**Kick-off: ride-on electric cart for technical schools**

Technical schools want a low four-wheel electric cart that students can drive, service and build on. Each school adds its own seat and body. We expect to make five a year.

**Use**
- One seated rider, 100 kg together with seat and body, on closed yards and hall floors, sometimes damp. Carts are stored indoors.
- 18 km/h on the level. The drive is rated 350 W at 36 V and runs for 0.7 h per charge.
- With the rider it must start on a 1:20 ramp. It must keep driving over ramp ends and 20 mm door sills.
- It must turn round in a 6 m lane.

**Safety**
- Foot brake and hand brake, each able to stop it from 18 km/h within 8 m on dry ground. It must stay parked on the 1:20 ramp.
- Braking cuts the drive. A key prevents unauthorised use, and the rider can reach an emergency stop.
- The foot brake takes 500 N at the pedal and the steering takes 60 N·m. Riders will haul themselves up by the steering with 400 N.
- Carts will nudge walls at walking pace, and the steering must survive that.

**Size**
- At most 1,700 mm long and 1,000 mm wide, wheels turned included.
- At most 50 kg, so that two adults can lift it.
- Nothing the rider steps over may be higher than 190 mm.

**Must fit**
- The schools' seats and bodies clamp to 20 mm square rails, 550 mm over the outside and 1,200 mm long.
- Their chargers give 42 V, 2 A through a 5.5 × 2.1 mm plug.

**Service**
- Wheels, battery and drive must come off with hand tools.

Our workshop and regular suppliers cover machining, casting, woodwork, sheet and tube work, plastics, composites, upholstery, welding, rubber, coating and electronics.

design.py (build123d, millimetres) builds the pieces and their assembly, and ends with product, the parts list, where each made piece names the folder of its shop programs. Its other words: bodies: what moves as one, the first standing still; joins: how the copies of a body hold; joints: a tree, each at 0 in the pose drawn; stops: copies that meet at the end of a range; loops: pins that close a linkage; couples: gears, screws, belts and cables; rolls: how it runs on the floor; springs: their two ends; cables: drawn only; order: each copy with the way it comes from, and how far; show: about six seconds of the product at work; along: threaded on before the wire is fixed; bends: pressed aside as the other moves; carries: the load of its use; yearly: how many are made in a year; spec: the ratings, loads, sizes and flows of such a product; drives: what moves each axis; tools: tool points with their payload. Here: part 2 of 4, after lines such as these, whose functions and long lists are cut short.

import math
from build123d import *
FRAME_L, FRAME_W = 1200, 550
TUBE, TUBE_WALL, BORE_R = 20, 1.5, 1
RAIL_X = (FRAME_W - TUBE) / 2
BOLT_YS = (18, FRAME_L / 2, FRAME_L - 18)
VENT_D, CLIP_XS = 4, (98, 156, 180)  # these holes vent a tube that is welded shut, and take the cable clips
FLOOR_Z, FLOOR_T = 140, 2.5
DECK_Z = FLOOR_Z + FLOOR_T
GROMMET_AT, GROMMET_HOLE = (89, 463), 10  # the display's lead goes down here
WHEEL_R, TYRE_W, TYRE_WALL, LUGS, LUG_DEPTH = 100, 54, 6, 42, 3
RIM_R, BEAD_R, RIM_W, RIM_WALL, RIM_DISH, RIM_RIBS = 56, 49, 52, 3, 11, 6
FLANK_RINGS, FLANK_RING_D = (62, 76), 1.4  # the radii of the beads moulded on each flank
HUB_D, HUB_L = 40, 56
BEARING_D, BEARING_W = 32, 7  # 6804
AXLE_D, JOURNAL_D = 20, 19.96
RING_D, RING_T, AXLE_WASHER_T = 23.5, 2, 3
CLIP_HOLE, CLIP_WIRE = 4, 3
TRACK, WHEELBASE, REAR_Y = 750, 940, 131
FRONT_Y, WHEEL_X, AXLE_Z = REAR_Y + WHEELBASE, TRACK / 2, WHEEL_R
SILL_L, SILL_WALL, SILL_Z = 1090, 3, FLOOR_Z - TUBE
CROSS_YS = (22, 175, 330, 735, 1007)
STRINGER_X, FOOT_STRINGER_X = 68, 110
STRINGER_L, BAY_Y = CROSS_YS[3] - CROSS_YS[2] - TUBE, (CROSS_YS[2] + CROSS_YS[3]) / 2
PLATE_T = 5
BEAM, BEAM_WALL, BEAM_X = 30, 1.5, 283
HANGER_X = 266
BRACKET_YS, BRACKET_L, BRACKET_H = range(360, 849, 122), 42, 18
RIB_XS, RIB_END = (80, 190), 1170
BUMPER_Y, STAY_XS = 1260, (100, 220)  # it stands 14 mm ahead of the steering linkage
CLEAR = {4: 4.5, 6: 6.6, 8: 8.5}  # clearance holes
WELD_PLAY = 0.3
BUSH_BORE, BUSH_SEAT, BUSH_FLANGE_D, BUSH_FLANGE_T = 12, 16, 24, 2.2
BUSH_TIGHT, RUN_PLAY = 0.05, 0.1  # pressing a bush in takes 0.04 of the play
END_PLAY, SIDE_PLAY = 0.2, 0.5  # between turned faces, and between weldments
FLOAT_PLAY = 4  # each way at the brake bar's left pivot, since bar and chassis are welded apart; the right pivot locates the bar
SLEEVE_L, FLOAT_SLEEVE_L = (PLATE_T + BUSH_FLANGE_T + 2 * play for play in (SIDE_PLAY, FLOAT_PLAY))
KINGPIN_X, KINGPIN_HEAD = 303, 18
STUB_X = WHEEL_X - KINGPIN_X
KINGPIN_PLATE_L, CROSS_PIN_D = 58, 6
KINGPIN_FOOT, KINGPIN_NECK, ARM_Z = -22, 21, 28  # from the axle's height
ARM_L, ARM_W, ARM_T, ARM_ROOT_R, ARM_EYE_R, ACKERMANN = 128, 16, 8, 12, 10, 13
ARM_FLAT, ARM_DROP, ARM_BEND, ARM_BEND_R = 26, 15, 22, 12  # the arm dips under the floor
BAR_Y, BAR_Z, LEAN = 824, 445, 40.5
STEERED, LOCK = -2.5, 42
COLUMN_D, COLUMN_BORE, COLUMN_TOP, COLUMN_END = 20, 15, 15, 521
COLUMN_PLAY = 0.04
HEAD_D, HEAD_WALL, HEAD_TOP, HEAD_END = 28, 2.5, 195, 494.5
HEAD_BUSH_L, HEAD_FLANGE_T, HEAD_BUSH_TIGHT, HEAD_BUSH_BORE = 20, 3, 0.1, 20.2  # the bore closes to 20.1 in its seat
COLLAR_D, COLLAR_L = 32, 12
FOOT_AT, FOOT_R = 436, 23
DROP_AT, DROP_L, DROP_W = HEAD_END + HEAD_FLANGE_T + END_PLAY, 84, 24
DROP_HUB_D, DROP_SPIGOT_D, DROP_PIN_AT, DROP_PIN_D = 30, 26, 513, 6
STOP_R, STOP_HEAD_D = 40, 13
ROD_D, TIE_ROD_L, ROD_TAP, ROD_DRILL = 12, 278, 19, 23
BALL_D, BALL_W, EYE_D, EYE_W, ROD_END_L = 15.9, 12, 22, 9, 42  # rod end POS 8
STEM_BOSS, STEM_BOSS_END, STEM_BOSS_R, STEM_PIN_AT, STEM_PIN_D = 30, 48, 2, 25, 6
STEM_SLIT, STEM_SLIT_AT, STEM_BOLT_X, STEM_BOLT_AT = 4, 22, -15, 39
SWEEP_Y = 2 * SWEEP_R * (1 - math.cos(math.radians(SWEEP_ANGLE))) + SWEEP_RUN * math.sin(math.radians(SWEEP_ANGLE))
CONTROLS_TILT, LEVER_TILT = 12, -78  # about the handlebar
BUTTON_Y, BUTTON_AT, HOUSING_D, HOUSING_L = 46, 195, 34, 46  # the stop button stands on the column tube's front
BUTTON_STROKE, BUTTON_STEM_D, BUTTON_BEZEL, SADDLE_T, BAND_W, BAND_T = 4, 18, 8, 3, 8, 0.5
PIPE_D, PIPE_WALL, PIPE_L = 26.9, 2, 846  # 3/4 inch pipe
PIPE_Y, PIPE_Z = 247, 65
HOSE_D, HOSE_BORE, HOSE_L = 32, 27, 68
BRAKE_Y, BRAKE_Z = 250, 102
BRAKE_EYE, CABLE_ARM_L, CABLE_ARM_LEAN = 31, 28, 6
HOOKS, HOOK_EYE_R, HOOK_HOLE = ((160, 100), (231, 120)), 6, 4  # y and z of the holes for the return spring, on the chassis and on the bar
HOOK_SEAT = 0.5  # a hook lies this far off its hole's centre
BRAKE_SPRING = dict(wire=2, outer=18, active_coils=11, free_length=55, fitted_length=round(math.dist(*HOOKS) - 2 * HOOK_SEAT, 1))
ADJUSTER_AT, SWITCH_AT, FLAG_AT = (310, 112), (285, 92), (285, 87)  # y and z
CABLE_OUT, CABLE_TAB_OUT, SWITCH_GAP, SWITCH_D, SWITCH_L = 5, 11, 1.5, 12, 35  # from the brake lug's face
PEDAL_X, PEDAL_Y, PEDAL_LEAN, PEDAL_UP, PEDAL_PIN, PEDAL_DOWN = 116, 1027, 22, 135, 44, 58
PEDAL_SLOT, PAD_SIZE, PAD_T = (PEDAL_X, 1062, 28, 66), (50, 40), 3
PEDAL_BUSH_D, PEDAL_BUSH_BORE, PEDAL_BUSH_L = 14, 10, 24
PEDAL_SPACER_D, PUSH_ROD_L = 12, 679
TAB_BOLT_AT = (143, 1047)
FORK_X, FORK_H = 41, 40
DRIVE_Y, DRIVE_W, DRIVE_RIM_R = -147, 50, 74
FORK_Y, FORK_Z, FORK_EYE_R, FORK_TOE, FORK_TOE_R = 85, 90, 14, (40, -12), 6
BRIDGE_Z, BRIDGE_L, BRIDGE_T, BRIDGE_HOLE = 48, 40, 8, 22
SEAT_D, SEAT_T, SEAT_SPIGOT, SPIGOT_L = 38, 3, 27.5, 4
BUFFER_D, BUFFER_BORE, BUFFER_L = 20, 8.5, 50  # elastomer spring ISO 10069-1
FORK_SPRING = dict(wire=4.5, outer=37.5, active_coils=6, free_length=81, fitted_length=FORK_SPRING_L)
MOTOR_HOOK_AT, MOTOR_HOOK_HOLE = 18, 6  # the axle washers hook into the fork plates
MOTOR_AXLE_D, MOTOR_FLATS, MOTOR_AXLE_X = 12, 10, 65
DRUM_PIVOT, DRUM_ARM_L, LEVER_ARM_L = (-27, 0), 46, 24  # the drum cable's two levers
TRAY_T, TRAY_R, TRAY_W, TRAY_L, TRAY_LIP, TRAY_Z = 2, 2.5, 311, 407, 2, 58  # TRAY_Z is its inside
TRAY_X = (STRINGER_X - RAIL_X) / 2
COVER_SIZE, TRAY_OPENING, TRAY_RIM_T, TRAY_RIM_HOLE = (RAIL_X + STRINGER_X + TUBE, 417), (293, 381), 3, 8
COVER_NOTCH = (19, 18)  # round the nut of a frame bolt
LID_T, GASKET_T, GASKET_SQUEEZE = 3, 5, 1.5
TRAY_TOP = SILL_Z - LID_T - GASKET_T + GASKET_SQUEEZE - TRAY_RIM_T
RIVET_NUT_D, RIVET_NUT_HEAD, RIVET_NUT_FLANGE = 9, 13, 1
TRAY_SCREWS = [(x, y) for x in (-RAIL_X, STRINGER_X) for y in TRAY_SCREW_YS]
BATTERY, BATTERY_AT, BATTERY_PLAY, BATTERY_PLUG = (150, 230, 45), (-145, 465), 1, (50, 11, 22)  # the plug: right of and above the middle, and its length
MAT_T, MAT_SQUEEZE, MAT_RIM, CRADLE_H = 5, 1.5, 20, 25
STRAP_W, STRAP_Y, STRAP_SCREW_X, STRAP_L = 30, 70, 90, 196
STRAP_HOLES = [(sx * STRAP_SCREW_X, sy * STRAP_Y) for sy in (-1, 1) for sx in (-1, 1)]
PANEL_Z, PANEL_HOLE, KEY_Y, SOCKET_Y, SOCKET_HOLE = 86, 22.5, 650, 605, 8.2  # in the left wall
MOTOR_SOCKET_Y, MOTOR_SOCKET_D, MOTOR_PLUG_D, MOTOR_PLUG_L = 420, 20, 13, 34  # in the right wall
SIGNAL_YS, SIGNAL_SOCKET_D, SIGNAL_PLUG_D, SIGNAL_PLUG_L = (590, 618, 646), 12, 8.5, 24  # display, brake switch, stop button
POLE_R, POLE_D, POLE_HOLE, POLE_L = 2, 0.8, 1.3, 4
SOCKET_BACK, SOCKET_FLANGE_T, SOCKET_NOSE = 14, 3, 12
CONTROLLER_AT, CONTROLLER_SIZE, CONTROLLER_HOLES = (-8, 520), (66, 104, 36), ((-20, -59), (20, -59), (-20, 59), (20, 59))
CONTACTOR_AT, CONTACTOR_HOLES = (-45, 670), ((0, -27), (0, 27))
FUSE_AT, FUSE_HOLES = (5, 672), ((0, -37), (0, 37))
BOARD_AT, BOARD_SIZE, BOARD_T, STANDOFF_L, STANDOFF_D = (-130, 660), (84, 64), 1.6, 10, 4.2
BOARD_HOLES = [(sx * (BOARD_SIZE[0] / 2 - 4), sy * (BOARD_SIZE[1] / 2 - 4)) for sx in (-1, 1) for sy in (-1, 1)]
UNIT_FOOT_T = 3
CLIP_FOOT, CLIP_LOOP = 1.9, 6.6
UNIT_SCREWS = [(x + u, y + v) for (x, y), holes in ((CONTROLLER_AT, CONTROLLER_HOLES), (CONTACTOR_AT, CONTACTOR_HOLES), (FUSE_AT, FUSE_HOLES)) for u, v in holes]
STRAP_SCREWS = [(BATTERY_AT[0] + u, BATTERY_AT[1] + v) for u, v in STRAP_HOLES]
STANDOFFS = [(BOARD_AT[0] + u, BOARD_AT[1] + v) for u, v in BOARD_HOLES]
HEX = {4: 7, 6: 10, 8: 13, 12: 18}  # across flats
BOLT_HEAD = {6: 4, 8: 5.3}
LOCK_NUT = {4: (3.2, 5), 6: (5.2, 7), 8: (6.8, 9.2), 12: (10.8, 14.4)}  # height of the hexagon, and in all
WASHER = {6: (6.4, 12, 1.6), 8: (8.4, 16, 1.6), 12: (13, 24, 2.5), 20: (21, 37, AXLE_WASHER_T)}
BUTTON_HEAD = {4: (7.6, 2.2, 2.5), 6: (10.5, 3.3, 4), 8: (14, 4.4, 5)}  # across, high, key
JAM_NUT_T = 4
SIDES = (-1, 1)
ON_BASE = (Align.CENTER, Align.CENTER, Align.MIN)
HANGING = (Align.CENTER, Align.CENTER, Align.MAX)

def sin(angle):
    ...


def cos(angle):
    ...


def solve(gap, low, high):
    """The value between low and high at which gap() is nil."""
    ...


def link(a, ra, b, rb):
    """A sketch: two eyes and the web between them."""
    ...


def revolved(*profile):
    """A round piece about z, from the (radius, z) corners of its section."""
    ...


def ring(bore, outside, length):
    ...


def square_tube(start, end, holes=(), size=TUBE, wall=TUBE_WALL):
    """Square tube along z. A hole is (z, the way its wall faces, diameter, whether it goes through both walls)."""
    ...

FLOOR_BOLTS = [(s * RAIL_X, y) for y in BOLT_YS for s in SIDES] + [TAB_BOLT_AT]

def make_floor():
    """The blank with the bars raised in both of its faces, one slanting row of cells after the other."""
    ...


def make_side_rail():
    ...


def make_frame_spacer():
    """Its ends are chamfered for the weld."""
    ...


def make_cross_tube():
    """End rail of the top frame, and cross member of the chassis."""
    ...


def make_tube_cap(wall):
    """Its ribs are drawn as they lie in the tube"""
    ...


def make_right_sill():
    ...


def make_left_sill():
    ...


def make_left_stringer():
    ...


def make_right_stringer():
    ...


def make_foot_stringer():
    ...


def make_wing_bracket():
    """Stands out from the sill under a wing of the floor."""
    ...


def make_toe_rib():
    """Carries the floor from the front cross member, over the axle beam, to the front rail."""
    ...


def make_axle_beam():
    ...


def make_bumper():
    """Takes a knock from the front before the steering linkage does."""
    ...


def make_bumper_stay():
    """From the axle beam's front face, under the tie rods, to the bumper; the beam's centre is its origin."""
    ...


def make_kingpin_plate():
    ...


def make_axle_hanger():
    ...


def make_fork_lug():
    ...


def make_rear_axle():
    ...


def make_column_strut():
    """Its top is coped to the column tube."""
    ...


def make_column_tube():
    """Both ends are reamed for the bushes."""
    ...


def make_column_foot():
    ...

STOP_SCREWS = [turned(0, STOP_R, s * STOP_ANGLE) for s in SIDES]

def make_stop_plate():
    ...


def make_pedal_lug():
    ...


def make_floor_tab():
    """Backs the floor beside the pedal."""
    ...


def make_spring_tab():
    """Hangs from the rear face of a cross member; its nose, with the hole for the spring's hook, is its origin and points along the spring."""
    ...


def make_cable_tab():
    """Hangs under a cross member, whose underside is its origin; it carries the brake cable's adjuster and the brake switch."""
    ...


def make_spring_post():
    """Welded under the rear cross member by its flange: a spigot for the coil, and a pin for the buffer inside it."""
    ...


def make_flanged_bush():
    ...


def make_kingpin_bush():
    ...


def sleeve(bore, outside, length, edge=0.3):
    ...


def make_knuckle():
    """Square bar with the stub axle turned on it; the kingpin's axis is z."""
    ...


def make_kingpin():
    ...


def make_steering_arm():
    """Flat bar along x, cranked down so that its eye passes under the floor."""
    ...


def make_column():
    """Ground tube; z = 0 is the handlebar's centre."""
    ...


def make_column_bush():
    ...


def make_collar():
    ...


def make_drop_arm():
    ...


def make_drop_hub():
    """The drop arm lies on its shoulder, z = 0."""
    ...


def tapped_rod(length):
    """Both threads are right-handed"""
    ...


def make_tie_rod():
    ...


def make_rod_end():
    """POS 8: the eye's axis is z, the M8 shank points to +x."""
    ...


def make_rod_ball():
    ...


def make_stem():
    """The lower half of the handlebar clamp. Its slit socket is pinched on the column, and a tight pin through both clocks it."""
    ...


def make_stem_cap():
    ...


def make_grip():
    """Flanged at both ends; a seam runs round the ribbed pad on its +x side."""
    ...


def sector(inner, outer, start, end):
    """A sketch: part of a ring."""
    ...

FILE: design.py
def make_stop_housing():
    """The stop button's sealed case, on a saddle for a 28 mm tube about z"""
    with BuildPart() as housing:
        with BuildSketch():
            with Locations((0, SADDLE_T)):
                Circle(HEAD_D / 2)
            Rectangle(HEAD_D - 6, HEAD_D, align=(Align.CENTER, Align.MIN), mode=Mode.INTERSECT)
        extrude(amount=-HOUSING_L)
        with Locations((0, 0, -HOUSING_L / 2)):
            Box(HEAD_D - 10, BUTTON_Y, HOUSING_L - 2 * BAND_W - 6, align=(Align.CENTER, Align.MIN, Align.CENTER))
        with Locations((0, BUTTON_Y, -HOUSING_L)):
            add(sleeve(0, HOUSING_D, HOUSING_L, 1.5))
        with Locations((0, BUTTON_Y, 0)):
            add(ring(BUTTON_STEM_D + 0.2, HOUSING_D - 5, BUTTON_BEZEL))
            Cylinder(BUTTON_STEM_D / 2 + 2.1, BUTTON_STROKE + 2, align=HANGING, mode=Mode.SUBTRACT)
        Cylinder(HEAD_D / 2, HOUSING_L, align=HANGING, mode=Mode.SUBTRACT)
    return housing.part


def make_stop_clamp():
    """A stainless band with its buckle, tensioned round the column tube and the saddle"""
    with BuildPart() as clamp:
        with BuildSketch():
            add(link((0, 0), HEAD_D / 2 + BAND_T, (0, SADDLE_T), HEAD_D / 2 + BAND_T))
            with Locations((0, HEAD_D / 2 + SADDLE_T + 1.5)):
                RectangleRounded(10, 3, 1)
                RectangleRounded(10 - 2 * BAND_T, 3 - 2 * BAND_T, 0.5, mode=Mode.SUBTRACT)
            add(link((0, 0), HEAD_D / 2, (0, SADDLE_T), HEAD_D / 2), mode=Mode.SUBTRACT)
        extrude(amount=BAND_W)
    return clamp.part


def make_plug():
    """A keyed two-part lead plug along x."""
    with BuildPart() as plug:
        Box(18, 8, 6)
        with Locations((2, 0, 3.5)):
            Box(9, 3, 1)
    return plug.part


# ================================================================ Wheels, bought; z is the axle
def tyre_section(width, bead, inset=0.0):
    """A sketch in (radius, z): a round crown, shoulders, and flanks that close in on the bead."""
    half, top, widest = width / 2 - inset, WHEEL_R - inset, (WHEEL_R + bead) / 2 + 2
    with BuildSketch() as section:
        with BuildLine():
            for s in SIDES:
                crown = TangentArc((top, 0), (top - 0.15 * half, s * 0.62 * half), tangent=(0, s))
                shoulder = TangentArc(crown @ 1, (top - 0.62 * half, s * 0.97 * half), tangent=crown % 1)
                ThreePointArc(shoulder @ 1, (min(widest, top - 0.62 * half - 3), s * half), (bead, s * (half - 4)))
            Line((bead, 4 - half), (bead, half - 4))
        make_face()
    return section.sketch


def tread_groove(path, width, side):
    """One groove, from its line on the tread (round the wheel, across); its floor falls away over the shoulder."""
    floor = [(WHEEL_R - LUG_DEPTH, 0), (WHEEL_R - LUG_DEPTH - 2.5, 14), (WHEEL_R - 11.5, 23), (WHEEL_R - 11.5, 40), (WHEEL_R + 5, 40), (WHEEL_R + 5, 0)]
    with BuildPart() as groove:
        with BuildSketch(Plane.YZ.offset(WHEEL_R - 20)):
            Polygon(*((u - width / 2, side * v) for u, v in path), *((u + width / 2, side * v) for u, v in reversed(path)), align=None)
        extrude(amount=24, dir=(1, 0, 0))
        with BuildSketch(Plane.XZ):
            Polygon(*((r, side * z) for r, z in floor), align=None)
        extrude(amount=20, both=True, mode=Mode.INTERSECT)
    return groove.part


def make_tyre():
    """200 x 50, with staggered lugs either side of a centre rib."""
    grooves = [tread_groove([(0, 3), (2, 8), (0, 12), (0, 30)], 4.4, s) for s in SIDES]
    seat = RIM_W / 2 - RIM_WALL
    with BuildPart() as tyre:
        with BuildSketch(Plane.XZ):
            flanks = tyre_section(TYRE_W, RIM_R)
            add(flanks)
            with Locations(*((r, s * (flanks & Pos(r, 0) * Rectangle(0.01, 2 * TYRE_W, mode=Mode.PRIVATE)).bounding_box().max.Y) for r in FLANK_RINGS for s in SIDES)):
                Circle(FLANK_RING_D / 2)
            Polygon((BEAD_R, -seat), (RIM_R, -seat), (RIM_R, seat), (BEAD_R, seat), align=None)
            add(tyre_section(TYRE_W, BEAD_R, TYRE_WALL), mode=Mode.SUBTRACT)
            with Locations((WHEEL_R, 0)):
                Rectangle(2, 1.2, mode=Mode.SUBTRACT)
        revolve(axis=Axis.Z)
        add([Rot(0, 0, (k + half / 2 + 0.25) * 360 / LUGS) * groove for half, groove in enumerate(grooves) for k in range(LUGS)], mode=Mode.SUBTRACT)
    return tyre.part


VALVE_AT = Location((0, BEAD_R + 2.5, 9), (50, 0, 0))  # its stem leans out of the rim


def make_inner_tube():
    with BuildPart() as tube:
        with BuildSketch(Plane.XZ):
            add(tyre_section(TYRE_W, BEAD_R + 0.1, TYRE_WALL + 0.1))
            add(tyre_section(TYRE_W, BEAD_R + 1.3, TYRE_WALL + 1.3), mode=Mode.SUBTRACT)
        revolve(axis=Axis.Z)
        with Locations(VALVE_AT):
            Cylinder(3.5, 26, align=ON_BASE)
    return tube.part


def make_rim():
    """Red moulded rim: hub with two bearing seats, web, ribs, well and flanges."""
    half, hub, seat, well = RIM_W / 2, HUB_L / 2, HUB_L / 2 - BEARING_W, BEAD_R - RIM_WALL
    side = [(BEARING_D / 2 - 1.5, seat), (BEARING_D / 2 - 0.02, seat), (BEARING_D / 2 - 0.02, hub), (HUB_D / 2, hub), (HUB_D / 2, half - RIM_DISH),
            (well, half - RIM_DISH), (well, half - 2), (BEAD_R + 1, half - 2), (BEAD_R + 2.5, half), (RIM_R - 1, half), (RIM_R, half - 1), (RIM_R, half - RIM_WALL), (BEAD_R, half - RIM_WALL)]
    with BuildPart() as rim:
        add(revolved(*((r, -z) for r, z in side), *reversed(side)))
        with PolarLocations((HUB_D / 2 + well) / 2, RIM_RIBS):
            Box(well - HUB_D / 2 + 2, RIM_WALL, RIM_W - 8)
        with Locations(VALVE_AT):
            Cylinder(4, 26, align=ON_BASE, mode=Mode.SUBTRACT)
    return rim.part


def make_bearing_inner():
    return ring(AXLE_D, 23.8, BEARING_W)


def make_bearing_outer():
    return ring(23.9, BEARING_D, BEARING_W)


def make_wheel_spacer():
    return sleeve(AXLE_D + 0.25, RING_D, HUB_L - 2 * BEARING_W)


def make_wheel_ring():
    """Keeps the big washer off the hub and the bearing's outer ring."""
    return ring(AXLE_D + 0.25, RING_D, RING_T)


def make_axle_clip():
    """R-clip about the axle (x): its straight leg runs down through the hole, its sprung leg grips the axle's side."""
    hug = (JOURNAL_D + CLIP_WIRE) / 2 - 0.03
    with BuildPart() as clip:
        with BuildLine(Plane.YZ) as wire:
            leg = Line((0, -30), (0, 17))
            eye = JernArc(leg @ 1, leg % 1, 5, -180)
            neck = Line(eye @ 1, (10, 15))
            Spline(neck @ 1, (hug - 1.2, 8), (hug, 0), (hug - 1.2, -7), (hug + 1.5, -16), tangents=((0, -1), (0.5, -1)))
        with BuildSketch(Plane.XY.offset(-30)):
            Circle(CLIP_WIRE / 2)
        sweep(path=wire.wire())
    return clip.part


# ================================================================ Tyre brake
def make_brake_pipe():
    with BuildPart() as pipe:
        with BuildSketch():
            Circle(PIPE_D / 2)
            Circle(PIPE_D / 2 - PIPE_WALL, mode=Mode.SUBTRACT)
        extrude(amount=PIPE_L / 2, both=True)
    return pipe.part


def make_brake_sleeve():
    return ring(HOSE_BORE, HOSE_D, HOSE_L)


def make_brake_arm():
    """The pipe is its origin. The heel ahead of the pivot rests under the sill when the brake is off."""
    pivot, heel = (BRAKE_Y - PIPE_Y, BRAKE_Z - PIPE_Z), (BRAKE_Y - PIPE_Y + 26, SILL_Z - PIPE_Z - 5)
    with BuildPart() as arm:
        with BuildSketch():
            add(link((0, 0), PIPE_D / 2 + 6, pivot, 14))
            add(link(pivot, 12, heel, 5))
            Circle((PIPE_D + WELD_PLAY) / 2, mode=Mode.SUBTRACT)
            with Locations(pivot):
                Circle(BUSH_SEAT / 2, mode=Mode.SUBTRACT)
        extrude(amount=PLATE_T)
    return arm.part


SWIVEL_AT = (BRAKE_Y + CABLE_ARM_L * sin(CABLE_ARM_LEAN), BRAKE_Z + CABLE_ARM_L * cos(CABLE_ARM_LEAN))


def make_brake_lug():
    """On the pipe. Ahead, an eye for the push rod and a flag for the brake switch; above, an arm for the hand lever's cable with a nose for the spring's hook."""
    swivel, hook, flag = ((y - PIPE_Y, z - PIPE_Z) for y, z in (SWIVEL_AT, HOOKS[1], FLAG_AT))
    with BuildPart() as lug:
        with BuildSketch():
            add(link((0, 0), PIPE_D / 2 + 6, (BRAKE_EYE, 0), 11))
            add(link((BRAKE_EYE, 0), 11, flag, 8))
            add(link((0, 0), PIPE_D / 2 + 6, swivel, 8))
            add(link(swivel, 8, hook, HOOK_EYE_R))
            for at, d in (((0, 0), PIPE_D + WELD_PLAY), ((BRAKE_EYE, 0), CLEAR[8]), (swivel, CLEAR[6]), (hook, HOOK_HOLE)):
                with Locations(at):
                    Circle(d / 2, mode=Mode.SUBTRACT)
        extrude(amount=PLATE_T)
    return lug.part


def make_cable_swivel():
    """A barrel on an M6 stud. The wire slides through it along x and pulls by its nipple, so that the pedal can take the bar on alone"""
    with BuildPart() as swivel:
        add([sleeve(0, 10, 2 * CABLE_OUT, 0.5), shank(6, 14)])
        with Locations((0, 0, CABLE_OUT)):
            Cylinder(1.3, 10, rotation=(0, 90, 0), mode=Mode.SUBTRACT)
    return swivel.part


def make_cable_adjuster():
    """A post on an M6 stud, with the hollow screw along x in which the cable's casing ends"""
    height = CABLE_TAB_OUT - CABLE_OUT
    with BuildPart() as adjuster:
        add([sleeve(0, 12, 2 * height - 1, 0.5), shank(6, 14)])
        with Locations(Location((0, 0, height), (0, 90, 0))):
            Cylinder(4, 18, align=ON_BASE)
            Cylinder(2.7, 40, mode=Mode.SUBTRACT)
    return adjuster.part


def make_brake_switch():
    """Its sensing face is z = 0"""
    return revolved((0, 0), (SWITCH_D / 2 - 0.5, 0), (SWITCH_D / 2, 0.5), (SWITCH_D / 2, SWITCH_L - 4), (4, SWITCH_L - 4), (4, SWITCH_L), (0, SWITCH_L))


def coil(spring):
    return ring(spring["outer"] - 2 * spring["wire"], spring["outer"], spring["fitted_length"])


def make_brake_spring():
    return coil(BRAKE_SPRING)


def make_push_rod():
    return tapped_rod(PUSH_ROD_L)


def make_pedal():
    return square_tube(-PEDAL_DOWN, PEDAL_UP, [(0, (1, 0), PEDAL_BUSH_D, True), (-PEDAL_PIN, (1, 0), PEDAL_SPACER_D, True)])


def make_pedal_spacer():
    """Keeps the push rod's bolt from crushing the pedal's tube."""
    return sleeve(8.2, PEDAL_SPACER_D + BUSH_TIGHT, TUBE, 0.5)


def make_pedal_pad():
    with BuildPart() as pad:
        with BuildSketch():
            RectangleRounded(*PAD_SIZE, 6)
        extrude(amount=PAD_T)
    return pad.part


def make_pedal_bush():
    return sleeve(PEDAL_BUSH_BORE, PEDAL_BUSH_D + BUSH_TIGHT, PEDAL_BUSH_L, 0.5)


def make_pedal_sleeve():
    return sleeve(6.2, PEDAL_BUSH_BORE - RUN_PLAY, PEDAL_BUSH_L + 2 * END_PLAY)


# ================================================================ Drive
DROPOUT = (DRIVE_Y - FORK_Y, AXLE_Z - FORK_Z)  # the motor's axle, from the fork's pivot


def make_fork_plate():
    """The pivot is its origin; the slot at the far end takes the motor axle's flats, and the toe ends the droop under the rear axle."""
    y, low = CROSS_YS[0] - FORK_Y, BRIDGE_Z - FORK_Z - 2
    belly = (y + BRIDGE_L / 2 + 2, low + FORK_TOE_R)
    with BuildPart() as plate:
        with BuildSketch():
            add(link((0, 0), FORK_EYE_R, DROPOUT, FORK_H / 2))
            add(link((0, 0), FORK_EYE_R, FORK_TOE, FORK_TOE_R))
            add(link(belly, FORK_TOE_R, FORK_TOE, FORK_TOE_R))
            Polygon((y - BRIDGE_L / 2 - 2, 0), (y - BRIDGE_L / 2 - 2, low), (belly[0], low), belly, FORK_TOE, (0, 0), align=None)
            Circle(BUSH_SEAT / 2, mode=Mode.SUBTRACT)
            with Locations((DROPOUT[0] + MOTOR_AXLE_D / 2 + 0.1 - FORK_H, DROPOUT[1])):
                RectangleRounded(2 * FORK_H, MOTOR_FLATS + WELD_PLAY, 2, mode=Mode.SUBTRACT)
            with Locations((DROPOUT[0] + MOTOR_HOOK_AT, DROPOUT[1])):
                Circle(MOTOR_HOOK_HOLE / 2, mode=Mode.SUBTRACT)
        extrude(amount=PLATE_T)
    return plate.part


def make_fork_bridge():
    with BuildPart() as bridge:
        with BuildSketch():
            Rectangle(2 * FORK_X, BRIDGE_L)
            Circle(BRIDGE_HOLE / 2, mode=Mode.SUBTRACT)
        extrude(amount=BRIDGE_T)
    return bridge.part


def make_spring_seat():
    """Its pilot lies in the bridge; the coil stands round its spigot, and the buffer on top of it."""
    pilot, r, top = BRIDGE_HOLE / 2 - 0.15, SEAT_SPIGOT / 2, SEAT_T + SPIGOT_L
    return revolved((0, -4), (pilot - 0.5, -4), (pilot, -3.5), (pilot, 0), (SEAT_D / 2, 0), (SEAT_D / 2, SEAT_T), (r, SEAT_T), (r, top - 1), (r - 1, top), (0, top))


def make_fork_spring():
    return coil(FORK_SPRING)


def make_fork_buffer():
    """It just touches on the empty cart, adds to the wheel's load as the rider presses the air tyres down, and cushions the fork's rise."""
    return ring(BUFFER_BORE, BUFFER_D, BUFFER_L)


def make_motor_washer():
    """Keyed on the axle's flats, with a hook toward +x that enters the fork plate."""
    _, outside, t = WASHER[12]
    with BuildPart() as washer:
        with BuildSketch():
            Circle(outside / 2)
            Rectangle(MOTOR_HOOK_AT + t / 2, 2 * t, align=(Align.MIN, Align.CENTER))
        extrude(amount=t)
        with BuildSketch():
            Circle(MOTOR_AXLE_D / 2 + 0.1)
            Rectangle(2 * MOTOR_AXLE_D, MOTOR_FLATS + 0.1, mode=Mode.INTERSECT)
        extrude(amount=t, mode=Mode.SUBTRACT)
        with Locations((MOTOR_HOOK_AT, 0, 0)):
            Box(t, 2 * t, PLATE_T - 1, align=HANGING)
    return washer.part


def make_motor_stator():
    """Hub motor, fixed part: flatted axle, wound stator, and the drum brake's back plate with its cable stop. z is the axle, x forward, y up."""
    with BuildPart() as stator:
        with BuildSketch():
            Circle(MOTOR_AXLE_D / 2)
            Rectangle(MOTOR_AXLE_D, MOTOR_FLATS, mode=Mode.INTERSECT)
        extrude(amount=MOTOR_AXLE_X, both=True)
        Cylinder(8.5, 2 * FORK_X)
        Cylinder(45, 6)
        with Locations((0, 0, -14)):
            add(ring(84, 124, 28))
        with BuildSketch(Plane.XY.offset(31)):
            Circle(42)
            add(link((0, 0), 20, (32, -DRUM_ARM_L), 7))
        extrude(amount=3)
        with Locations((32, -DRUM_ARM_L, 37)):
            Box(10, 12, 7.6)
            Cylinder(2.7, 20, rotation=(0, 90, 0), mode=Mode.SUBTRACT)
        with Locations((*DRUM_PIVOT, 34)):
            Cylinder(4, 4.5, align=ON_BASE)
        with Locations((*DRUM_PIVOT, 38.5)):
            Cylinder(6, 2, align=ON_BASE)
    return stator.part


def make_motor_rotor():
    """Hub motor, turning part: the rim with its magnets, two screwed covers on bearings, and the brake drum."""
    outer = [(8.55, 30), (20, 30), (22, 27), (52, 24), (60, 21), (DRIVE_RIM_R + 3, 21), (DRIVE_RIM_R + 3, 19), (DRIVE_RIM_R - 2, 19)]
    inner = [(62.5, 17), (56, 19), (20, 23), (18, 20), (8.55, 20)]
    with BuildPart() as rotor:
        add(revolved(*((r, -z) for r, z in outer), *reversed(outer), *reversed(inner), *((r, -z) for r, z in inner)))
        with Locations((0, 0, 24)):
            add(ring(72, 80, 6.5))
        with PolarLocations(67, 8):
            Cylinder(3.5, 46)
    return rotor.part


def make_drive_tyre():
    """200 x 50 solid scooter tyre with two ring grooves and slanting cuts."""
    grooves = [tread_groove([(0, 8), (7, 30)], 2.5, s) for s in SIDES]
    with BuildPart() as tyre:
        with BuildSketch(Plane.XZ):
            add(tyre_section(DRIVE_W, DRIVE_RIM_R + 3))
            with Locations((DRIVE_RIM_R + 0.5, 0)):
                Rectangle(5, 38)
            with Locations((WHEEL_R, -4), (WHEEL_R, 4)):
                Rectangle(4, 1.6, mode=Mode.SUBTRACT)
        revolve(axis=Axis.Z)
        add([Rot(0, 0, (k + half / 2 + 0.1) * 20) * groove for half, groove in enumerate(grooves) for k in range(18)], mode=Mode.SUBTRACT)
    return tyre.part


def make_drum_arm():
    with BuildPart() as arm:
        with BuildSketch():
            add(link((0, 0), 8, (0, -DRUM_ARM_L), 5))
            Circle(4.05, mode=Mode.SUBTRACT)
        extrude(amount=4.1)
    return arm.part


# ================================================================ Battery tray and electrics
TRAY_XS = (TRAY_X - TRAY_W / 2, TRAY_X + TRAY_W / 2)
TRAY_BEND = TRAY_R + TRAY_T
TRAY_FLOOR_HOLES = [*((x, y, CLEAR[4]) for x, y in UNIT_SCREWS + STRAP_SCREWS), *((x, y, STANDOFF_D) for x, y in STANDOFFS)]
PANEL_HOLES = (((KEY_Y, PANEL_HOLE), (SOCKET_Y, SOCKET_HOLE)),
               ((MOTOR_SOCKET_Y, MOTOR_SOCKET_D + 0.3), *((y, SIGNAL_SOCKET_D + 0.3) for y in SIGNAL_YS)))  # left wall, right wall


def channel(width, height):
    """A sketch: sheet folded to a U of these inside sizes, its inside bottom on the x axis."""
    with BuildSketch() as section:
        with Locations((0, height)):
            RectangleRounded(width + 2 * TRAY_T, 2 * (height + TRAY_T), TRAY_BEND)
            RectangleRounded(width, 2 * height, TRAY_R, mode=Mode.SUBTRACT)
            Rectangle(2 * width, 2 * height, align=(Align.CENTER, Align.MIN), mode=Mode.SUBTRACT)
    return section.sketch


def make_tray():
    """Bottom and side walls of the box for the electrics; its ends and its rim are welded on tight."""
    with BuildPart() as tray:
        with BuildSketch(Plane((TRAY_X, BAY_Y, TRAY_Z), x_dir=(1, 0, 0), z_dir=(0, -1, 0))):
            add(channel(TRAY_W - 2 * TRAY_T, TRAY_TOP - TRAY_Z))
        extrude(amount=TRAY_L / 2, both=True)
        for x, y, d in TRAY_FLOOR_HOLES:
            with Locations((x, y, TRAY_Z)):
                Cylinder(d / 2, TRAY_T, align=HANGING, mode=Mode.SUBTRACT)
        for x, holes in zip(TRAY_XS, PANEL_HOLES):
            for y, d in holes:
                with Locations((x, y, PANEL_Z)):
                    Cylinder(d / 2, 4 * TRAY_T, rotation=(0, 90, 0), mode=Mode.SUBTRACT)
    return tray.part


def make_tray_end():
    with BuildPart() as end:
        with BuildSketch() as outline:
            Rectangle(TRAY_W - 2 * TRAY_T, TRAY_TOP - TRAY_Z, align=(Align.CENTER, Align.MIN))
            fillet(outline.vertices().group_by(Axis.Y)[0], TRAY_R)
        extrude(amount=TRAY_T)
    return end.part


def cover(thickness, screw_hole, opening=None):
    """One of the layers that close the tray, about the tray's middle."""
    with BuildPart() as layer:
        with BuildSketch():
            RectangleRounded(*COVER_SIZE, 4)
            if opening:
                RectangleRounded(*opening, 6, mode=Mode.SUBTRACT)
            with Locations(*((x - TRAY_X, y - BAY_Y) for x, y in TRAY_SCREWS)):
                Circle(screw_hole / 2, mode=Mode.SUBTRACT)
            with Locations((-COVER_SIZE[0] / 2, BOLT_YS[1] - BAY_Y)):
                RectangleRounded(2 * COVER_NOTCH[0], COVER_NOTCH[1], 5, mode=Mode.SUBTRACT)
        extrude(amount=thickness)
    return layer.part


def make_tray_rim():
    return cover(TRAY_RIM_T, TRAY_RIM_HOLE, TRAY_OPENING)


def make_tray_gasket():
    """Closed-cell foam, squeezed by 30% between rim and lid."""
    return cover(GASKET_T, RIVET_NUT_HEAD, TRAY_OPENING)


def make_tray_lid():
    """The chassis tubes back it all round."""
    return cover(LID_T, RIVET_NUT_HEAD + 1)


def make_tray_spacer():
    """Sets the gasket's squeeze."""
    return sleeve(TRAY_RIM_HOLE, RIVET_NUT_HEAD, SILL_Z - RIVET_NUT_FLANGE - TRAY_TOP - TRAY_RIM_T)


def make_battery_mat():
    """A foam frame under the battery's edges; its squeeze keeps the battery tight under the straps."""
    with BuildPart() as mat:
        with BuildSketch():
            RectangleRounded(BATTERY[0] - 6, BATTERY[1] - 6, 4)
            RectangleRounded(BATTERY[0] - 6 - 2 * MAT_RIM, BATTERY[1] - 6 - 2 * MAT_RIM, 4, mode=Mode.SUBTRACT)
        extrude(amount=MAT_T)
    return mat.part


def make_battery_cradle():
    """Its upturned ends stop the battery fore and aft."""
    with BuildPart() as cradle:
        with BuildSketch(Plane.YZ):
            add(channel(BATTERY[1] + BATTERY_PLAY, CRADLE_H))
        extrude(amount=STRAP_L / 2, both=True)
        with Locations(*STRAP_HOLES):
            Cylinder(CLEAR[4] / 2, TRAY_T, align=HANGING, mode=Mode.SUBTRACT)
    return cradle.part


STRAP_SPAN, STRAP_H = BATTERY[0] + BATTERY_PLAY, BATTERY[2] + MAT_T - MAT_SQUEEZE


def make_battery_strap():
    """A hat over the battery, drawn upside down: the battery's top is z = 0."""
    toe = STRAP_SPAN / 2 + TRAY_BEND
    with BuildPart() as strap:
        with BuildSketch(Plane.XZ):
            add(channel(STRAP_SPAN, STRAP_H - TRAY_BEND))
            with Locations((toe, STRAP_H - TRAY_BEND)):
                add(sector(TRAY_R, TRAY_BEND, 90, 180))
            with Locations((toe, STRAP_H)):
                Rectangle(STRAP_L / 2 - toe, TRAY_T, align=(Align.MIN, Align.MAX))
            mirror(about=Plane.YZ)
        extrude(amount=STRAP_W / 2, both=True)
        with Locations(*((s * STRAP_SCREW_X, 0, STRAP_H) for s in SIDES)):
            Cylinder(CLEAR[4] / 2, TRAY_T, align=HANGING, mode=Mode.SUBTRACT)
    return strap.part


def make_battery():
    """A sealed scooter pack without bare terminals. Its XT60 socket and the plug in it are one boss"""
    x, z, length = BATTERY_PLUG
    with BuildPart() as battery:
        Box(*BATTERY)
        fillet(battery.edges(), 3)
        with BuildSketch(Plane.XZ.offset(-BATTERY[1] / 2)):
            with Locations((x, z)):
                RectangleRounded(16, 8.5, 2)
        extrude(amount=-length)
    return battery.part


def footed_unit(size, foot_w, holes):
    """A bought unit on a foot with M4 holes."""
    with BuildPart() as unit:
        with BuildSketch():
            RectangleRounded(foot_w, 2 * holes[-1][1] + 12, 3)
            with Locations(*holes):
                Circle(CLEAR[4] / 2, mode=Mode.SUBTRACT)
        extrude(amount=UNIT_FOOT_T)
        with BuildSketch():
            RectangleRounded(*size[:2], 3)
        extrude(amount=size[2])
    return unit.part


def make_controller():
    w, l, h = CONTROLLER_SIZE
    with BuildPart() as controller:
        add(footed_unit(CONTROLLER_SIZE, w - 10, CONTROLLER_HOLES))
        with Locations((0, 0, h)):
            with GridLocations(6, 1, 9, 1):
                Box(3, l - 8, 2, align=HANGING, mode=Mode.SUBTRACT)
    return controller.part


CONTACTOR_SIZE, FUSE_SIZE = (36, 38, 42), (24, 58, 22)


def make_contactor():
    with BuildPart() as contactor:
        add(footed_unit(CONTACTOR_SIZE, 20, CONTACTOR_HOLES))
        with Locations((0, 0, CONTACTOR_SIZE[2])):
            with Locations((-9, 7), (9, 7)):  # main studs
                Cylinder(3, 10, align=ON_BASE)
            with Locations((-9, -11), (9, -11)):  # coil tabs
                Box(6.3, 0.8, 8, align=ON_BASE)
    return contactor.part


def make_fuse_holder():
    with BuildPart() as holder:
        add(footed_unit(FUSE_SIZE, 16, FUSE_HOLES))
        with Locations((0, -15, FUSE_SIZE[2]), (0, 15, FUSE_SIZE[2])):
            Cylinder(2.5, 8, align=ON_BASE)
    return holder.part


def make_key_switch():
    with BuildPart() as switch:
        add(revolved((0, -36), (11, -36), (11, 0), (14.5, 0), (14.5, 6), (12, 9), (0, 9)))
        with Locations((0, 0, 9)):
            Box(2.5, 18, 22, align=ON_BASE)
    return switch.part


def make_panel_nut():
    return nut(22, 27, 5)


def make_charge_socket():
    return revolved((0, -13), (3.25, -13), (3.25, -8), (4, -8), (4, 0), (5, 0), (5, 2), (2.85, 2), (2.85, -7), (1, -7), (1, 0), (0, 0))


def make_socket_nut():
    return nut(8, 13, JAM_NUT_T)


def make_socket_cap():
    """Plugs the charge socket's barrel; the socket's face is z = 0."""
    return revolved((1.1, -5), (2.6, -5), (2.95, -4.5), (2.95, 0), (6, 0), (6, 3), (0, 3), (0, 0), (1.1, 0))


def keyed_round(d):
    """A sketch: a circle with one flat."""
    with BuildSketch() as section:
        Circle(d / 2)
        with Locations((0, 0.1 * d)):
            Rectangle(2 * d, d, mode=Mode.INTERSECT)
    return section.sketch


def panel_socket(d, plug_d):
    """A sealed socket with a thread of this diameter; the wall's outer face is z = 0."""
    r, flange, nose = d / 2, d / 2 + 2.5, plug_d / 2 + 1
    with BuildPart() as socket:
        add(revolved((0, -SOCKET_BACK), (r - 0.5, -SOCKET_BACK), (r, 0.5 - SOCKET_BACK), (r, 0), (flange, 0), (flange, SOCKET_FLANGE_T),
                     (nose, SOCKET_FLANGE_T), (nose, SOCKET_NOSE), (0, SOCKET_NOSE)))
        with BuildSketch(Plane.XY.offset(SOCKET_FLANGE_T)):
            add(keyed_round(plug_d - 1))
        extrude(amount=SOCKET_NOSE, mode=Mode.SUBTRACT)
    return socket.part


def panel_plug(d, length):
    """The moulded plug of a lead, in the place of its socket."""
    end = SOCKET_FLANGE_T + length
    with BuildPart() as plug:
        add(revolved((0, SOCKET_NOSE), (d / 2, SOCKET_NOSE), (d / 2, end - 8), (d / 2 - 1.5, end), (0, end)))
        with BuildSketch(Plane.XY.offset(SOCKET_NOSE)):
            add(keyed_round(d - 0.94))
        extrude(amount=SOCKET_FLANGE_T + 0.5 - SOCKET_NOSE)
    return plug.part


def make_motor_socket():
    return panel_socket(MOTOR_SOCKET_D, MOTOR_PLUG_D)


def make_motor_plug():
    return panel_plug(MOTOR_PLUG_D, MOTOR_PLUG_L)


def make_signal_socket(poles):
    with BuildPart() as socket:
        add(panel_socket(SIGNAL_SOCKET_D, SIGNAL_PLUG_D))
        with BuildSketch(Plane.XY.offset(SOCKET_FLANGE_T)):
            with PolarLocations(POLE_R, poles):
                Circle(POLE_HOLE / 2)
        extrude(amount=-POLE_L, mode=Mode.SUBTRACT)
    return socket.part


def make_signal_plug(poles):
    """Slim enough for the floor's hole, before the slit grommet goes in."""
    with BuildPart() as plug:
        add(panel_plug(SIGNAL_PLUG_D, SIGNAL_PLUG_L))
        with BuildSketch(Plane.XY.offset(SOCKET_FLANGE_T + 0.5)):
            with PolarLocations(POLE_R, poles):
                Circle(POLE_D / 2)
        extrude(amount=-POLE_L)
    return plug.part


def make_grommet():
    r = GROMMET_HOLE / 2
    return revolved((2.6, -1.5), (r, -1.5), (r + 0.6, 0), (r, 0), (r, FLOOR_T), (r + 2, FLOOR_T), (r + 1.5, FLOOR_T + 1.5), (2.6, FLOOR_T + 1.5))


def make_cable_clip():
    """Push-in cable tie, drawn up: the tube's underside is z = 0, the cable runs along y."""
    r = VENT_D / 2 - 0.1
    with BuildPart() as clip:
        add(revolved((0, -1.5), (5, -1.5), (5, 0), (r, 0), (r, TUBE_WALL + 0.1), (r + 0.45, TUBE_WALL + 0.1), (r - 0.5, 7), (0, 7)))
        Box(1.2, 2 * VENT_D, 8, align=ON_BASE, mode=Mode.SUBTRACT)
        with BuildSketch(Plane.XZ):
            with Locations((0, -CLIP_FOOT - CLIP_LOOP / 2)):
                Circle(CLIP_LOOP / 2 + 1.2)
                Circle(CLIP_LOOP / 2, mode=Mode.SUBTRACT)
        extrude(amount=2, both=True)
    return clip.part


def make_board():
    with BuildPart() as board:
        with BuildSketch():
            Rectangle(*BOARD_SIZE)
            with Locations(*BOARD_HOLES):
                Circle(3.2 / 2, mode=Mode.SUBTRACT)
        extrude(amount=BOARD_T)
    return board.part


# ================================================================ Standard parts
def nut(d, flats, height):
    with BuildPart() as piece:
        with BuildSketch():
            RegularPolygon(flats / 2, 6, major_radius=False)
        extrude(amount=height)
        corner, edge = flats / 2 / cos(30), 0.06 * flats
        add(revolved((d / 2, 0), (flats / 2 - 0.1, 0), (corner + 0.1, edge), (corner + 0.1, height - edge), (flats / 2 - 0.1, height), (d / 2, height)), mode=Mode.INTERSECT)
    return piece.part


def shank(d, length):
    return revolved((0, -length), (d / 2 - 0.5, -length), (d / 2, 0.5 - length), (d / 2, 0), (0, 0))


def make_bolt(d, length):
    with BuildPart() as bolt:
        add(nut(0, HEX[d], BOLT_HEAD[d]))
        add(shank(d, length))
    return bolt.part


def keyed(head, d, length, top, key, depth):
    """A screw with this head and a hexagon socket."""
    with BuildPart() as screw:
        add([*head, shank(d, length)])
        with BuildSketch(Plane.XY.offset(top)):
            RegularPolygon(key / 2, 6, major_radius=False)
        extrude(amount=-depth, mode=Mode.SUBTRACT)
    return screw.part


def make_cap_screw(d, length):
    r = {6: 5, 8: STOP_HEAD_D / 2}[d]
    return keyed([revolved((0, 0), (r, 0), (r, 0.9 * d), (0.9 * r, d), (0, d))], d, length, d, {6: 5, 8: 6}[d], 0.55 * d)


def make_button_screw(d, length):
    across, high, key = BUTTON_HEAD[d]
    head = revolved((0, 0), (across / 2, 0), (across / 2, 0.15 * high), (0.38 * across, 0.68 * high), (0.24 * across, high), (0, high))
    return keyed([head], d, length, high, key, 0.6 * high)


def make_set_screw():
    return keyed([], 6, 6, 0, 3, 2.3)


def make_board_screw():
    with BuildPart() as screw:
        add([revolved((0, 0), (2.8, 0), (2.8, 1.1), (1.6, 2.4), (0, 2.4)), shank(3, 6)])
        with Locations((0, 0, 2.4), Location((0, 0, 2.4), 90)):
            Box(2.8, 0.6, 1.3, align=HANGING, mode=Mode.SUBTRACT)
    return screw.part


def make_lock_nut(d):
    hexagon, height = LOCK_NUT[d]
    with BuildPart() as piece:
        add(nut(d, HEX[d], hexagon))
        add(revolved((d / 2, hexagon), (0.47 * HEX[d], hexagon), (0.4 * HEX[d], height), (d / 2, height)))
    return piece.part


def make_washer(d):
    return ring(*WASHER[d])


def make_spring_pin(d, length):
    """ISO 8752, as driven in; its slit is left out"""
    return sleeve(0.6 * d, d + 0.04, length, 0.4)


def make_rivet_nut():
    """M6, as set: the wall's outer face is z = 0."""
    r = RIVET_NUT_D / 2
    return revolved((3, -13), (r, -13), (r, 0), (RIVET_NUT_HEAD / 2, 0), (RIVET_NUT_HEAD / 2, RIVET_NUT_FLANGE), (3, RIVET_NUT_FLANGE))


# ================================================================ Places
FLIP = Rot(180, 0, 0)


def lengthwise(x, y, z):
    """The piece's z runs forward, its y down."""
    return Location((x, y, z), (-90, 0, 0))


def crosswise(y, z):
    """The piece's z runs to the right, its y down."""
    return Location(Plane((0, y, z), x_dir=(0, -1, 0), z_dir=(1, 0, 0)))

def upright(x, y, z, way=1):
    """The piece's z runs to the right (or left), its x forward."""
    return Location(Plane((x, y, z), x_dir=(0, 1, 0), z_dir=(way, 0, 0)))


def pair(x, y, z):
    """Two upright plates whose inner faces are x from the middle."""
    return [upright(-x - PLATE_T, y, z), upright(x, y, z)]


def spot(place, x=0, y=0, z=0):
    return (place * Pos(x, y, z)).position


def way_of(place, x=0, y=0, z=0):
    return spot(place, x, y, z) - place.position


def faces_of(seat, grip):
    """The faces under a bolt's head and under its nut."""
    return [seat, seat * Pos(0, 0, -grip) * FLIP]


def washed(seat, d):
    return seat * Pos(0, 0, WASHER[d][2])


COLUMN = Location((0, BAR_Y, BAR_Z), (LEAN, 0, 0))
STEER = COLUMN * Rot(0, 0, STEERED)
CONTROLS = STEER * Pos(0, -SWEEP_Y, 0) * Rot(CONTROLS_TILT, 0, 0)
LEVER = CONTROLS * Rot(LEVER_TILT, 0, 0)
PEDAL = Location((PEDAL_X, PEDAL_Y, AXLE_Z), (-PEDAL_LEAN, 0, 0))
MOTOR = upright(0, DRIVE_Y, AXLE_Z)
BOARD = Pos(*BOARD_AT, TRAY_Z - TRAY_T + STANDOFF_L)


def kingpin(side, angle=0):
    return Location((side * KINGPIN_X, FRONT_Y, AXLE_Z), angle)


def arm_root(side, angle):
    return kingpin(side, angle + 90 - side * ACKERMANN) * Pos(0, 0, ARM_Z)


def arm_ball(side, angle):
    return arm_root(side, angle) * Pos(ARM_L, 0, -ARM_DROP - BALL_W / 2)


def drop_ball(side, angle):
    """The right tie rod lies over the drop arm, the left one under it."""
    return COLUMN * Rot(0, 0, angle) * Pos(0, DROP_L, -DROP_AT - PLATE_T / 2 + side * (PLATE_T + BALL_W) / 2)


def knuckle_angle(side, steered):
    span = lambda knuckle, column: (arm_ball(side, knuckle).position - drop_ball(side, column).position).length
    return solve(lambda angle: span(angle, steered) - span(0, 0), -40, 40)


def rod_ends(a, b):
    """Each rod end about its ball, its shank toward the other."""
    ends = []
    for here, there in ((a, b), (b, a)):
        along, pin = (there.position - here.position).normalized(), way_of(here, z=1)
        ends.append(Location(Plane(here.position, x_dir=along, z_dir=pin - along * pin.dot(along))))
    return ends


def between(a, b):
    return Location(Plane((a.position + b.position) / 2, z_dir=b.position - a.position))


TOES = [knuckle_angle(s, STEERED) for s in SIDES]
KINGPINS = [kingpin(s, toe) for s, toe in zip(SIDES, TOES)]
KNUCKLES = [place * Rot(0, 0, 90 - s * 90) for s, place in zip(SIDES, KINGPINS)]
WHEELS = [place * Pos(STUB_X, 0, 0) * Rot(0, 90, 0) for place in KNUCKLES] + [upright(s * WHEEL_X, REAR_Y, AXLE_Z, s) for s in SIDES]
WHEEL_FACES = [place * turn for place in WHEELS for turn in (FLIP, Location())]  # inner, outer

ROD_X = PEDAL_X + (TUBE + BALL_W) / 2
LUG_X = ROD_X - BALL_W / 2 - PLATE_T
PEDAL_EYE = spot(PEDAL, z=-PEDAL_PIN)
RODS = [(drop_ball(s, STEERED), arm_ball(s, toe)) for s, toe in zip(SIDES, TOES)]
RODS.append((upright(ROD_X, PEDAL_EYE.Y, PEDAL_EYE.Z), upright(ROD_X, PIPE_Y + BRAKE_EYE, PIPE_Z)))
ROD_LS = (TIE_ROD_L, TIE_ROD_L, PUSH_ROD_L)
SHORT_PINS = [faces_of(b * turn * Pos(0, 0, BALL_W / 2 + t), BALL_W + t) for (a, b), turn, t in zip(RODS, (Location(), Location(), FLIP), (ARM_T, ARM_T, PLATE_T))]
LONG_PINS = [faces_of(RODS[1][0] * Pos(0, 0, BALL_W / 2), 2 * BALL_W + PLATE_T), faces_of(RODS[2][0] * FLIP * Pos(0, 0, BALL_W / 2 + TUBE), BALL_W + TUBE)]

FORK_LUG_X = FORK_X + PLATE_T + BUSH_FLANGE_T + SIDE_PLAY
BRAKE_ARM_XS = (FLOAT_PLAY + BUSH_FLANGE_T - HANGER_X, HANGER_X - SIDE_PLAY - BUSH_FLANGE_T - PLATE_T)  # their left faces
PIVOTS = [upright(s * x, y, z, s) for x, y, z in ((HANGER_X, BRAKE_Y, BRAKE_Z), (FORK_LUG_X, FORK_Y, FORK_Z)) for s in SIDES]
PIVOT_PLAYS, PIVOT_LS = (FLOAT_PLAY, *[SIDE_PLAY] * 3), (FLOAT_SLEEVE_L, *[SLEEVE_L] * 3)
PIVOT_BOLTS = [faces_of(place * Pos(0, 0, PLATE_T), PLATE_T + length) for place, length in zip(PIVOTS, PIVOT_LS)]
PEDAL_LUG_X = PEDAL_BUSH_L / 2 + END_PLAY
PEDAL_BOLT = faces_of(upright(PEDAL_X - PEDAL_LUG_X - PLATE_T, PEDAL_Y, AXLE_Z, -1), 2 * (PEDAL_LUG_X + PLATE_T))
STOP_BOLTS = [faces_of(COLUMN * Pos(x, y, -HEAD_END) * FLIP, PLATE_T) for x, y in STOP_SCREWS]
DECK_BOLTS = [faces_of(Pos(x, y, top), top - low) for (x, y), (top, low) in
              zip(FLOOR_BOLTS, [(DECK_Z + TUBE, SILL_Z)] * 4 + [(DECK_Z + TUBE, FLOOR_Z)] * 2 + [(DECK_Z, FLOOR_Z - PLATE_T)])]
M6_BOLTS = [*DECK_BOLTS, PEDAL_BOLT]
CABLE_TAB_X = LUG_X + PLATE_T + CABLE_TAB_OUT
CABLE_SLOPE = math.degrees(math.atan2(ADJUSTER_AT[1] - SWIVEL_AT[1], ADJUSTER_AT[0] - SWIVEL_AT[0]))
SWIVEL = upright(LUG_X + PLATE_T, *SWIVEL_AT) * Rot(0, 0, CABLE_SLOPE)
ADJUSTER = upright(CABLE_TAB_X, *ADJUSTER_AT, -1) * Rot(0, 0, -CABLE_SLOPE)
SWITCH = upright(LUG_X + PLATE_T + SWITCH_GAP, *SWITCH_AT)
RETURN_SPRING = Location(Plane((LUG_X + PLATE_T / 2, *HOOKS[0]), x_dir=(1, 0, 0), z_dir=Vector(0, *HOOKS[1]) - Vector(0, *HOOKS[0]))) * Pos(0, 0, HOOK_SEAT)
BUTTON = COLUMN * Pos(0, 0, -BUTTON_AT)
DROPOUTS = [upright(s * (FORK_X + PLATE_T), DRIVE_Y, AXLE_Z, s) for s in SIDES]
TRAY_SEATS = [Pos(x, y, TRAY_TOP) * FLIP for x, y in TRAY_SCREWS]
PANEL = {y: upright(x, y, PANEL_Z, s) for s, x, holes in zip(SIDES, TRAY_XS, PANEL_HOLES) for y, _ in holes}
BEHIND_WALL = Pos(0, 0, -TRAY_T) * FLIP
CLIPS = [(0, 0), (0, 1), (0, 2), (0, 3), (1, 2), (1, 3), (2, 1), (2, 2), (2, 3)]  # which of CLIP_XS, and the cross member
PLUGS = [Location((102, 765, 318), (0, 65, 0)), Location((120, 765, 262), (0, 85, 0)), Location((113, 482, DECK_Z + 4.5), -50), Location((133, 460, DECK_Z + 4.5), 0)]

if __name__ == "__main__":
    cross_tube, cap, bush, kingpin_plate = make_cross_tube(), make_tube_cap(TUBE_WALL), make_flanged_bush(), make_kingpin_plate()
    side_rail, knuckle, pin, steering_arm, tie_rod = make_side_rail(), make_knuckle(), make_kingpin(), make_steering_arm(), make_tie_rod()
    rim, tyre, inner_tube, axle_clip = make_rim(), make_tyre(), make_inner_tube(), make_axle_clip()
    rod_end, rod_ball, jam_nut, plug = make_rod_end(), make_rod_ball(), nut(8, HEX[8], JAM_NUT_T), make_plug()
    washer6, washer8, nut4, nut6, nut8 = make_washer(6), make_washer(8), make_lock_nut(4), make_lock_nut(6), make_lock_nut(8)
    bolt8x30, unit_screw = make_bolt(8, 30), make_button_screw(4, 12)
    wing_bracket, toe_rib, frame_spacer, cable_clip = make_wing_bracket(), make_toe_rib(), make_frame_spacer(), make_cable_clip()
    grip, bumper_stay = make_grip(), make_bumper_stay()
    assembly = Compound(children=[
        Pos(0, 0, FLOOR_Z) * make_floor(),  # Floor-1
        *[lengthwise(s * RAIL_X, 0, DECK_Z + TUBE / 2) * side_rail for s in SIDES],  # Side rail
        *[crosswise(y, DECK_Z + TUBE / 2) * cross_tube for y in (TUBE / 2, FRAME_L - TUBE / 2)],  # Cross tube
        *[crosswise(y, SILL_Z + TUBE / 2) * cross_tube for y in CROSS_YS],  # Cross tube
        *[lengthwise(s * RAIL_X, y, DECK_Z + TUBE / 2) * turn * cap for y, turn in ((0, FLIP), (FRAME_L, Location())) for s in SIDES],  # Tube cap
        *[lengthwise(s * RAIL_X, y, SILL_Z + TUBE / 2) * turn * make_tube_cap(SILL_WALL) for y, turn in ((0, FLIP), (SILL_L, Location())) for s in SIDES],  # Sill cap
        PEDAL * Pos(0, 0, PEDAL_UP) * cap,  # Tube cap-5
        *[upright(s * FRAME_W / 2, BUMPER_Y, AXLE_Z, s) * cap for s in SIDES],  # Tube cap
        lengthwise(-RAIL_X, 0, SILL_Z + TUBE / 2) * make_left_sill(),  # Left sill-1
        lengthwise(RAIL_X, 0, SILL_Z + TUBE / 2) * make_right_sill(),  # Right sill-1
        lengthwise(-STRINGER_X, BAY_Y, SILL_Z + TUBE / 2) * make_left_stringer(),  # Left stringer-1
        lengthwise(STRINGER_X, BAY_Y, SILL_Z + TUBE / 2) * make_right_stringer(),  # Right stringer-1
        *[lengthwise(s * FOOT_STRINGER_X, sum(CROSS_YS[3:]) / 2, SILL_Z + TUBE / 2) * make_foot_stringer() for s in SIDES],  # Foot stringer
        *[Location((s * FRAME_W / 2, y + s * PLATE_T / 2, FLOOR_Z), 90 - s * 90) * Rot(90, 0, 0) * wing_bracket for s in SIDES for y in BRACKET_YS],  # Wing bracket
        *[place * toe_rib for x in RIB_XS for place in pair(x, FRONT_Y, FLOOR_Z)],  # Toe rib
        *[Pos(x, y, DECK_Z) * frame_spacer for x, y in FLOOR_BOLTS[:6]],  # Frame spacer
        *[Pos(x, y, SILL_Z) * frame_spacer for x, y in FLOOR_BOLTS[:4]],  # Frame spacer
        crosswise(FRONT_Y, AXLE_Z) * make_axle_beam(),  # Axle beam-1
        crosswise(BUMPER_Y, AXLE_Z) * make_bumper(),  # Bumper-1
        *[place * bumper_stay for x in STAY_XS for place in pair(x, FRONT_Y, AXLE_Z)],  # Bumper stay
        *[kingpin(s, 90 - s * 90) * Pos(0, 0, z) * kingpin_plate for z in (BEAM / 2, -BEAM / 2 - PLATE_T) for s in SIDES],  # Kingpin plate
        *[place * make_axle_hanger() for place in pair(HANGER_X, REAR_Y, AXLE_Z)],  # Axle hanger
        *[place * make_fork_lug() for place in pair(FORK_LUG_X, REAR_Y, AXLE_Z)],  # Fork lug
        upright(0, REAR_Y, AXLE_Z) * make_rear_axle(),  # Rear axle-1
        Pos(0, CROSS_YS[4], FLOOR_Z) * make_column_strut(),  # Column strut-1
        COLUMN * Pos(0, 0, -HEAD_END) * make_column_tube(),  # Column tube-1
        COLUMN * Pos(0, 0, -FOOT_AT - PLATE_T) * make_column_foot(),  # Column foot-1
        COLUMN * Pos(0, 0, -HEAD_END) * make_stop_plate(),  # Stop plate-1
        *[Pos(PEDAL_X, 0, 0) * place * make_pedal_lug() for place in pair(PEDAL_LUG_X, PEDAL_Y, AXLE_Z)],  # Pedal lug
        Pos(*TAB_BOLT_AT, FLOOR_Z - PLATE_T) * make_floor_tab(),  # Floor tab-1
        upright(LUG_X, *HOOKS[0]) * make_spring_tab(),  # Spring tab-1
        upright(CABLE_TAB_X, CROSS_YS[2], SILL_Z) * make_cable_tab(),  # Cable tab-1
        Pos(0, CROSS_YS[0], SILL_Z) * FLIP * make_spring_post(),  # Spring post-1
        *[washed(head, 6) * make_bolt(6, 55) for head, _ in DECK_BOLTS[:4]],  # Frame bolt
        *[washed(head, 6) * make_bolt(6, 35) for head, _ in DECK_BOLTS[4:6]],  # Corner bolt
        washed(DECK_BOLTS[6][0], 6) * make_bolt(6, 20),  # Tab bolt-1
        washed(PEDAL_BOLT[0], 6) * make_bolt(6, 50),  # Pedal bolt-1
        *[seat * washer6 for seats in M6_BOLTS for seat in seats],  # M6 washer
        *[washed(seat, 6) * nut6 for _, seat in M6_BOLTS],  # M6 nut

        *[kingpin(s) * turn * Pos(0, 0, BEAM / 2) * make_kingpin_bush() for turn in (Location(), FLIP) for s in SIDES],  # Kingpin bush
        *[place * Pos(0, 0, -play - BUSH_FLANGE_T) * FLIP * bush for place, play in zip(PIVOTS, PIVOT_PLAYS)],  # Flanged bush
        *[place * knuckle for place in KNUCKLES],  # Knuckle
        *[place * pin for place in KINGPINS],  # Kingpin
        *[place * lengthwise(0, -12, 0) * make_spring_pin(CROSS_PIN_D, 24) for place in KINGPINS],  # Cross pin
        *[arm_root(s, toe) * steering_arm for s, toe in zip(SIDES, TOES)],  # Steering arm
        *[COLUMN * place * make_column_bush() for place in (Pos(0, 0, -HEAD_TOP) * FLIP, Pos(0, 0, -HEAD_END))],  # Column bush
        STEER * make_column(),  # Column-1
        STEER * Pos(0, 0, HEAD_FLANGE_T - HEAD_TOP) * make_collar(),  # Collar-1
        STEER * lengthwise(0, (COLUMN_D - COLUMN_PLAY) / 2 + 6, HEAD_FLANGE_T - HEAD_TOP + COLLAR_L / 2) * make_set_screw(),  # Set screw-1
        STEER * Pos(0, 0, -DROP_AT - PLATE_T) * make_drop_arm(),  # Drop arm-1
        STEER * Pos(0, 0, -DROP_AT - PLATE_T) * make_drop_hub(),  # Drop hub-1
        STEER * upright(-DROP_HUB_D / 2, 0, -DROP_PIN_AT) * make_spring_pin(DROP_PIN_D, DROP_HUB_D),  # Drop pin-1
        *[head * make_cap_screw(8, 16) for head, _ in STOP_BOLTS],  # Stop screw
        *[seat * nut8 for _, seat in STOP_BOLTS],  # Stop nut
        *[between(a, b) * tie_rod for a, b in RODS[:2]],  # Tie rod
        between(*RODS[2]) * make_push_rod(),  # Push rod-1
        *[place * rod_end for a, b in RODS for place in rod_ends(a, b)],  # Rod end
        *[place * rod_ball for balls in RODS for place in balls],  # Rod ball
        *[between(a, b) * turn * Pos(0, 0, l / 2) * jam_nut for (a, b), l in zip(RODS, ROD_LS) for turn in (FLIP, Location())],  # Jam nut
        *[head * make_bolt(8, 35) for head, _ in SHORT_PINS[:2]],  # Rod bolt
        SHORT_PINS[2][0] * bolt8x30,  # Lug bolt-1
        *[head * make_button_screw(8, 45) for head, _ in LONG_PINS],  # Long rod bolt
        *[seat * nut8 for _, seat in SHORT_PINS + LONG_PINS],  # Rod nut

        STEER * make_stem(),  # Stem-1
        STEER * lengthwise(0, -STEM_BOSS / 2, -STEM_PIN_AT) * make_spring_pin(STEM_PIN_D, STEM_BOSS),  # Stem pin-1
        STEER * lengthwise(STEM_BOLT_X, -STEM_BOSS / 2, -STEM_BOLT_AT) * FLIP * make_cap_screw(6, STEM_BOSS),  # Stem bolt-1
        STEER * make_stem_cap(),  # Stem cap-1
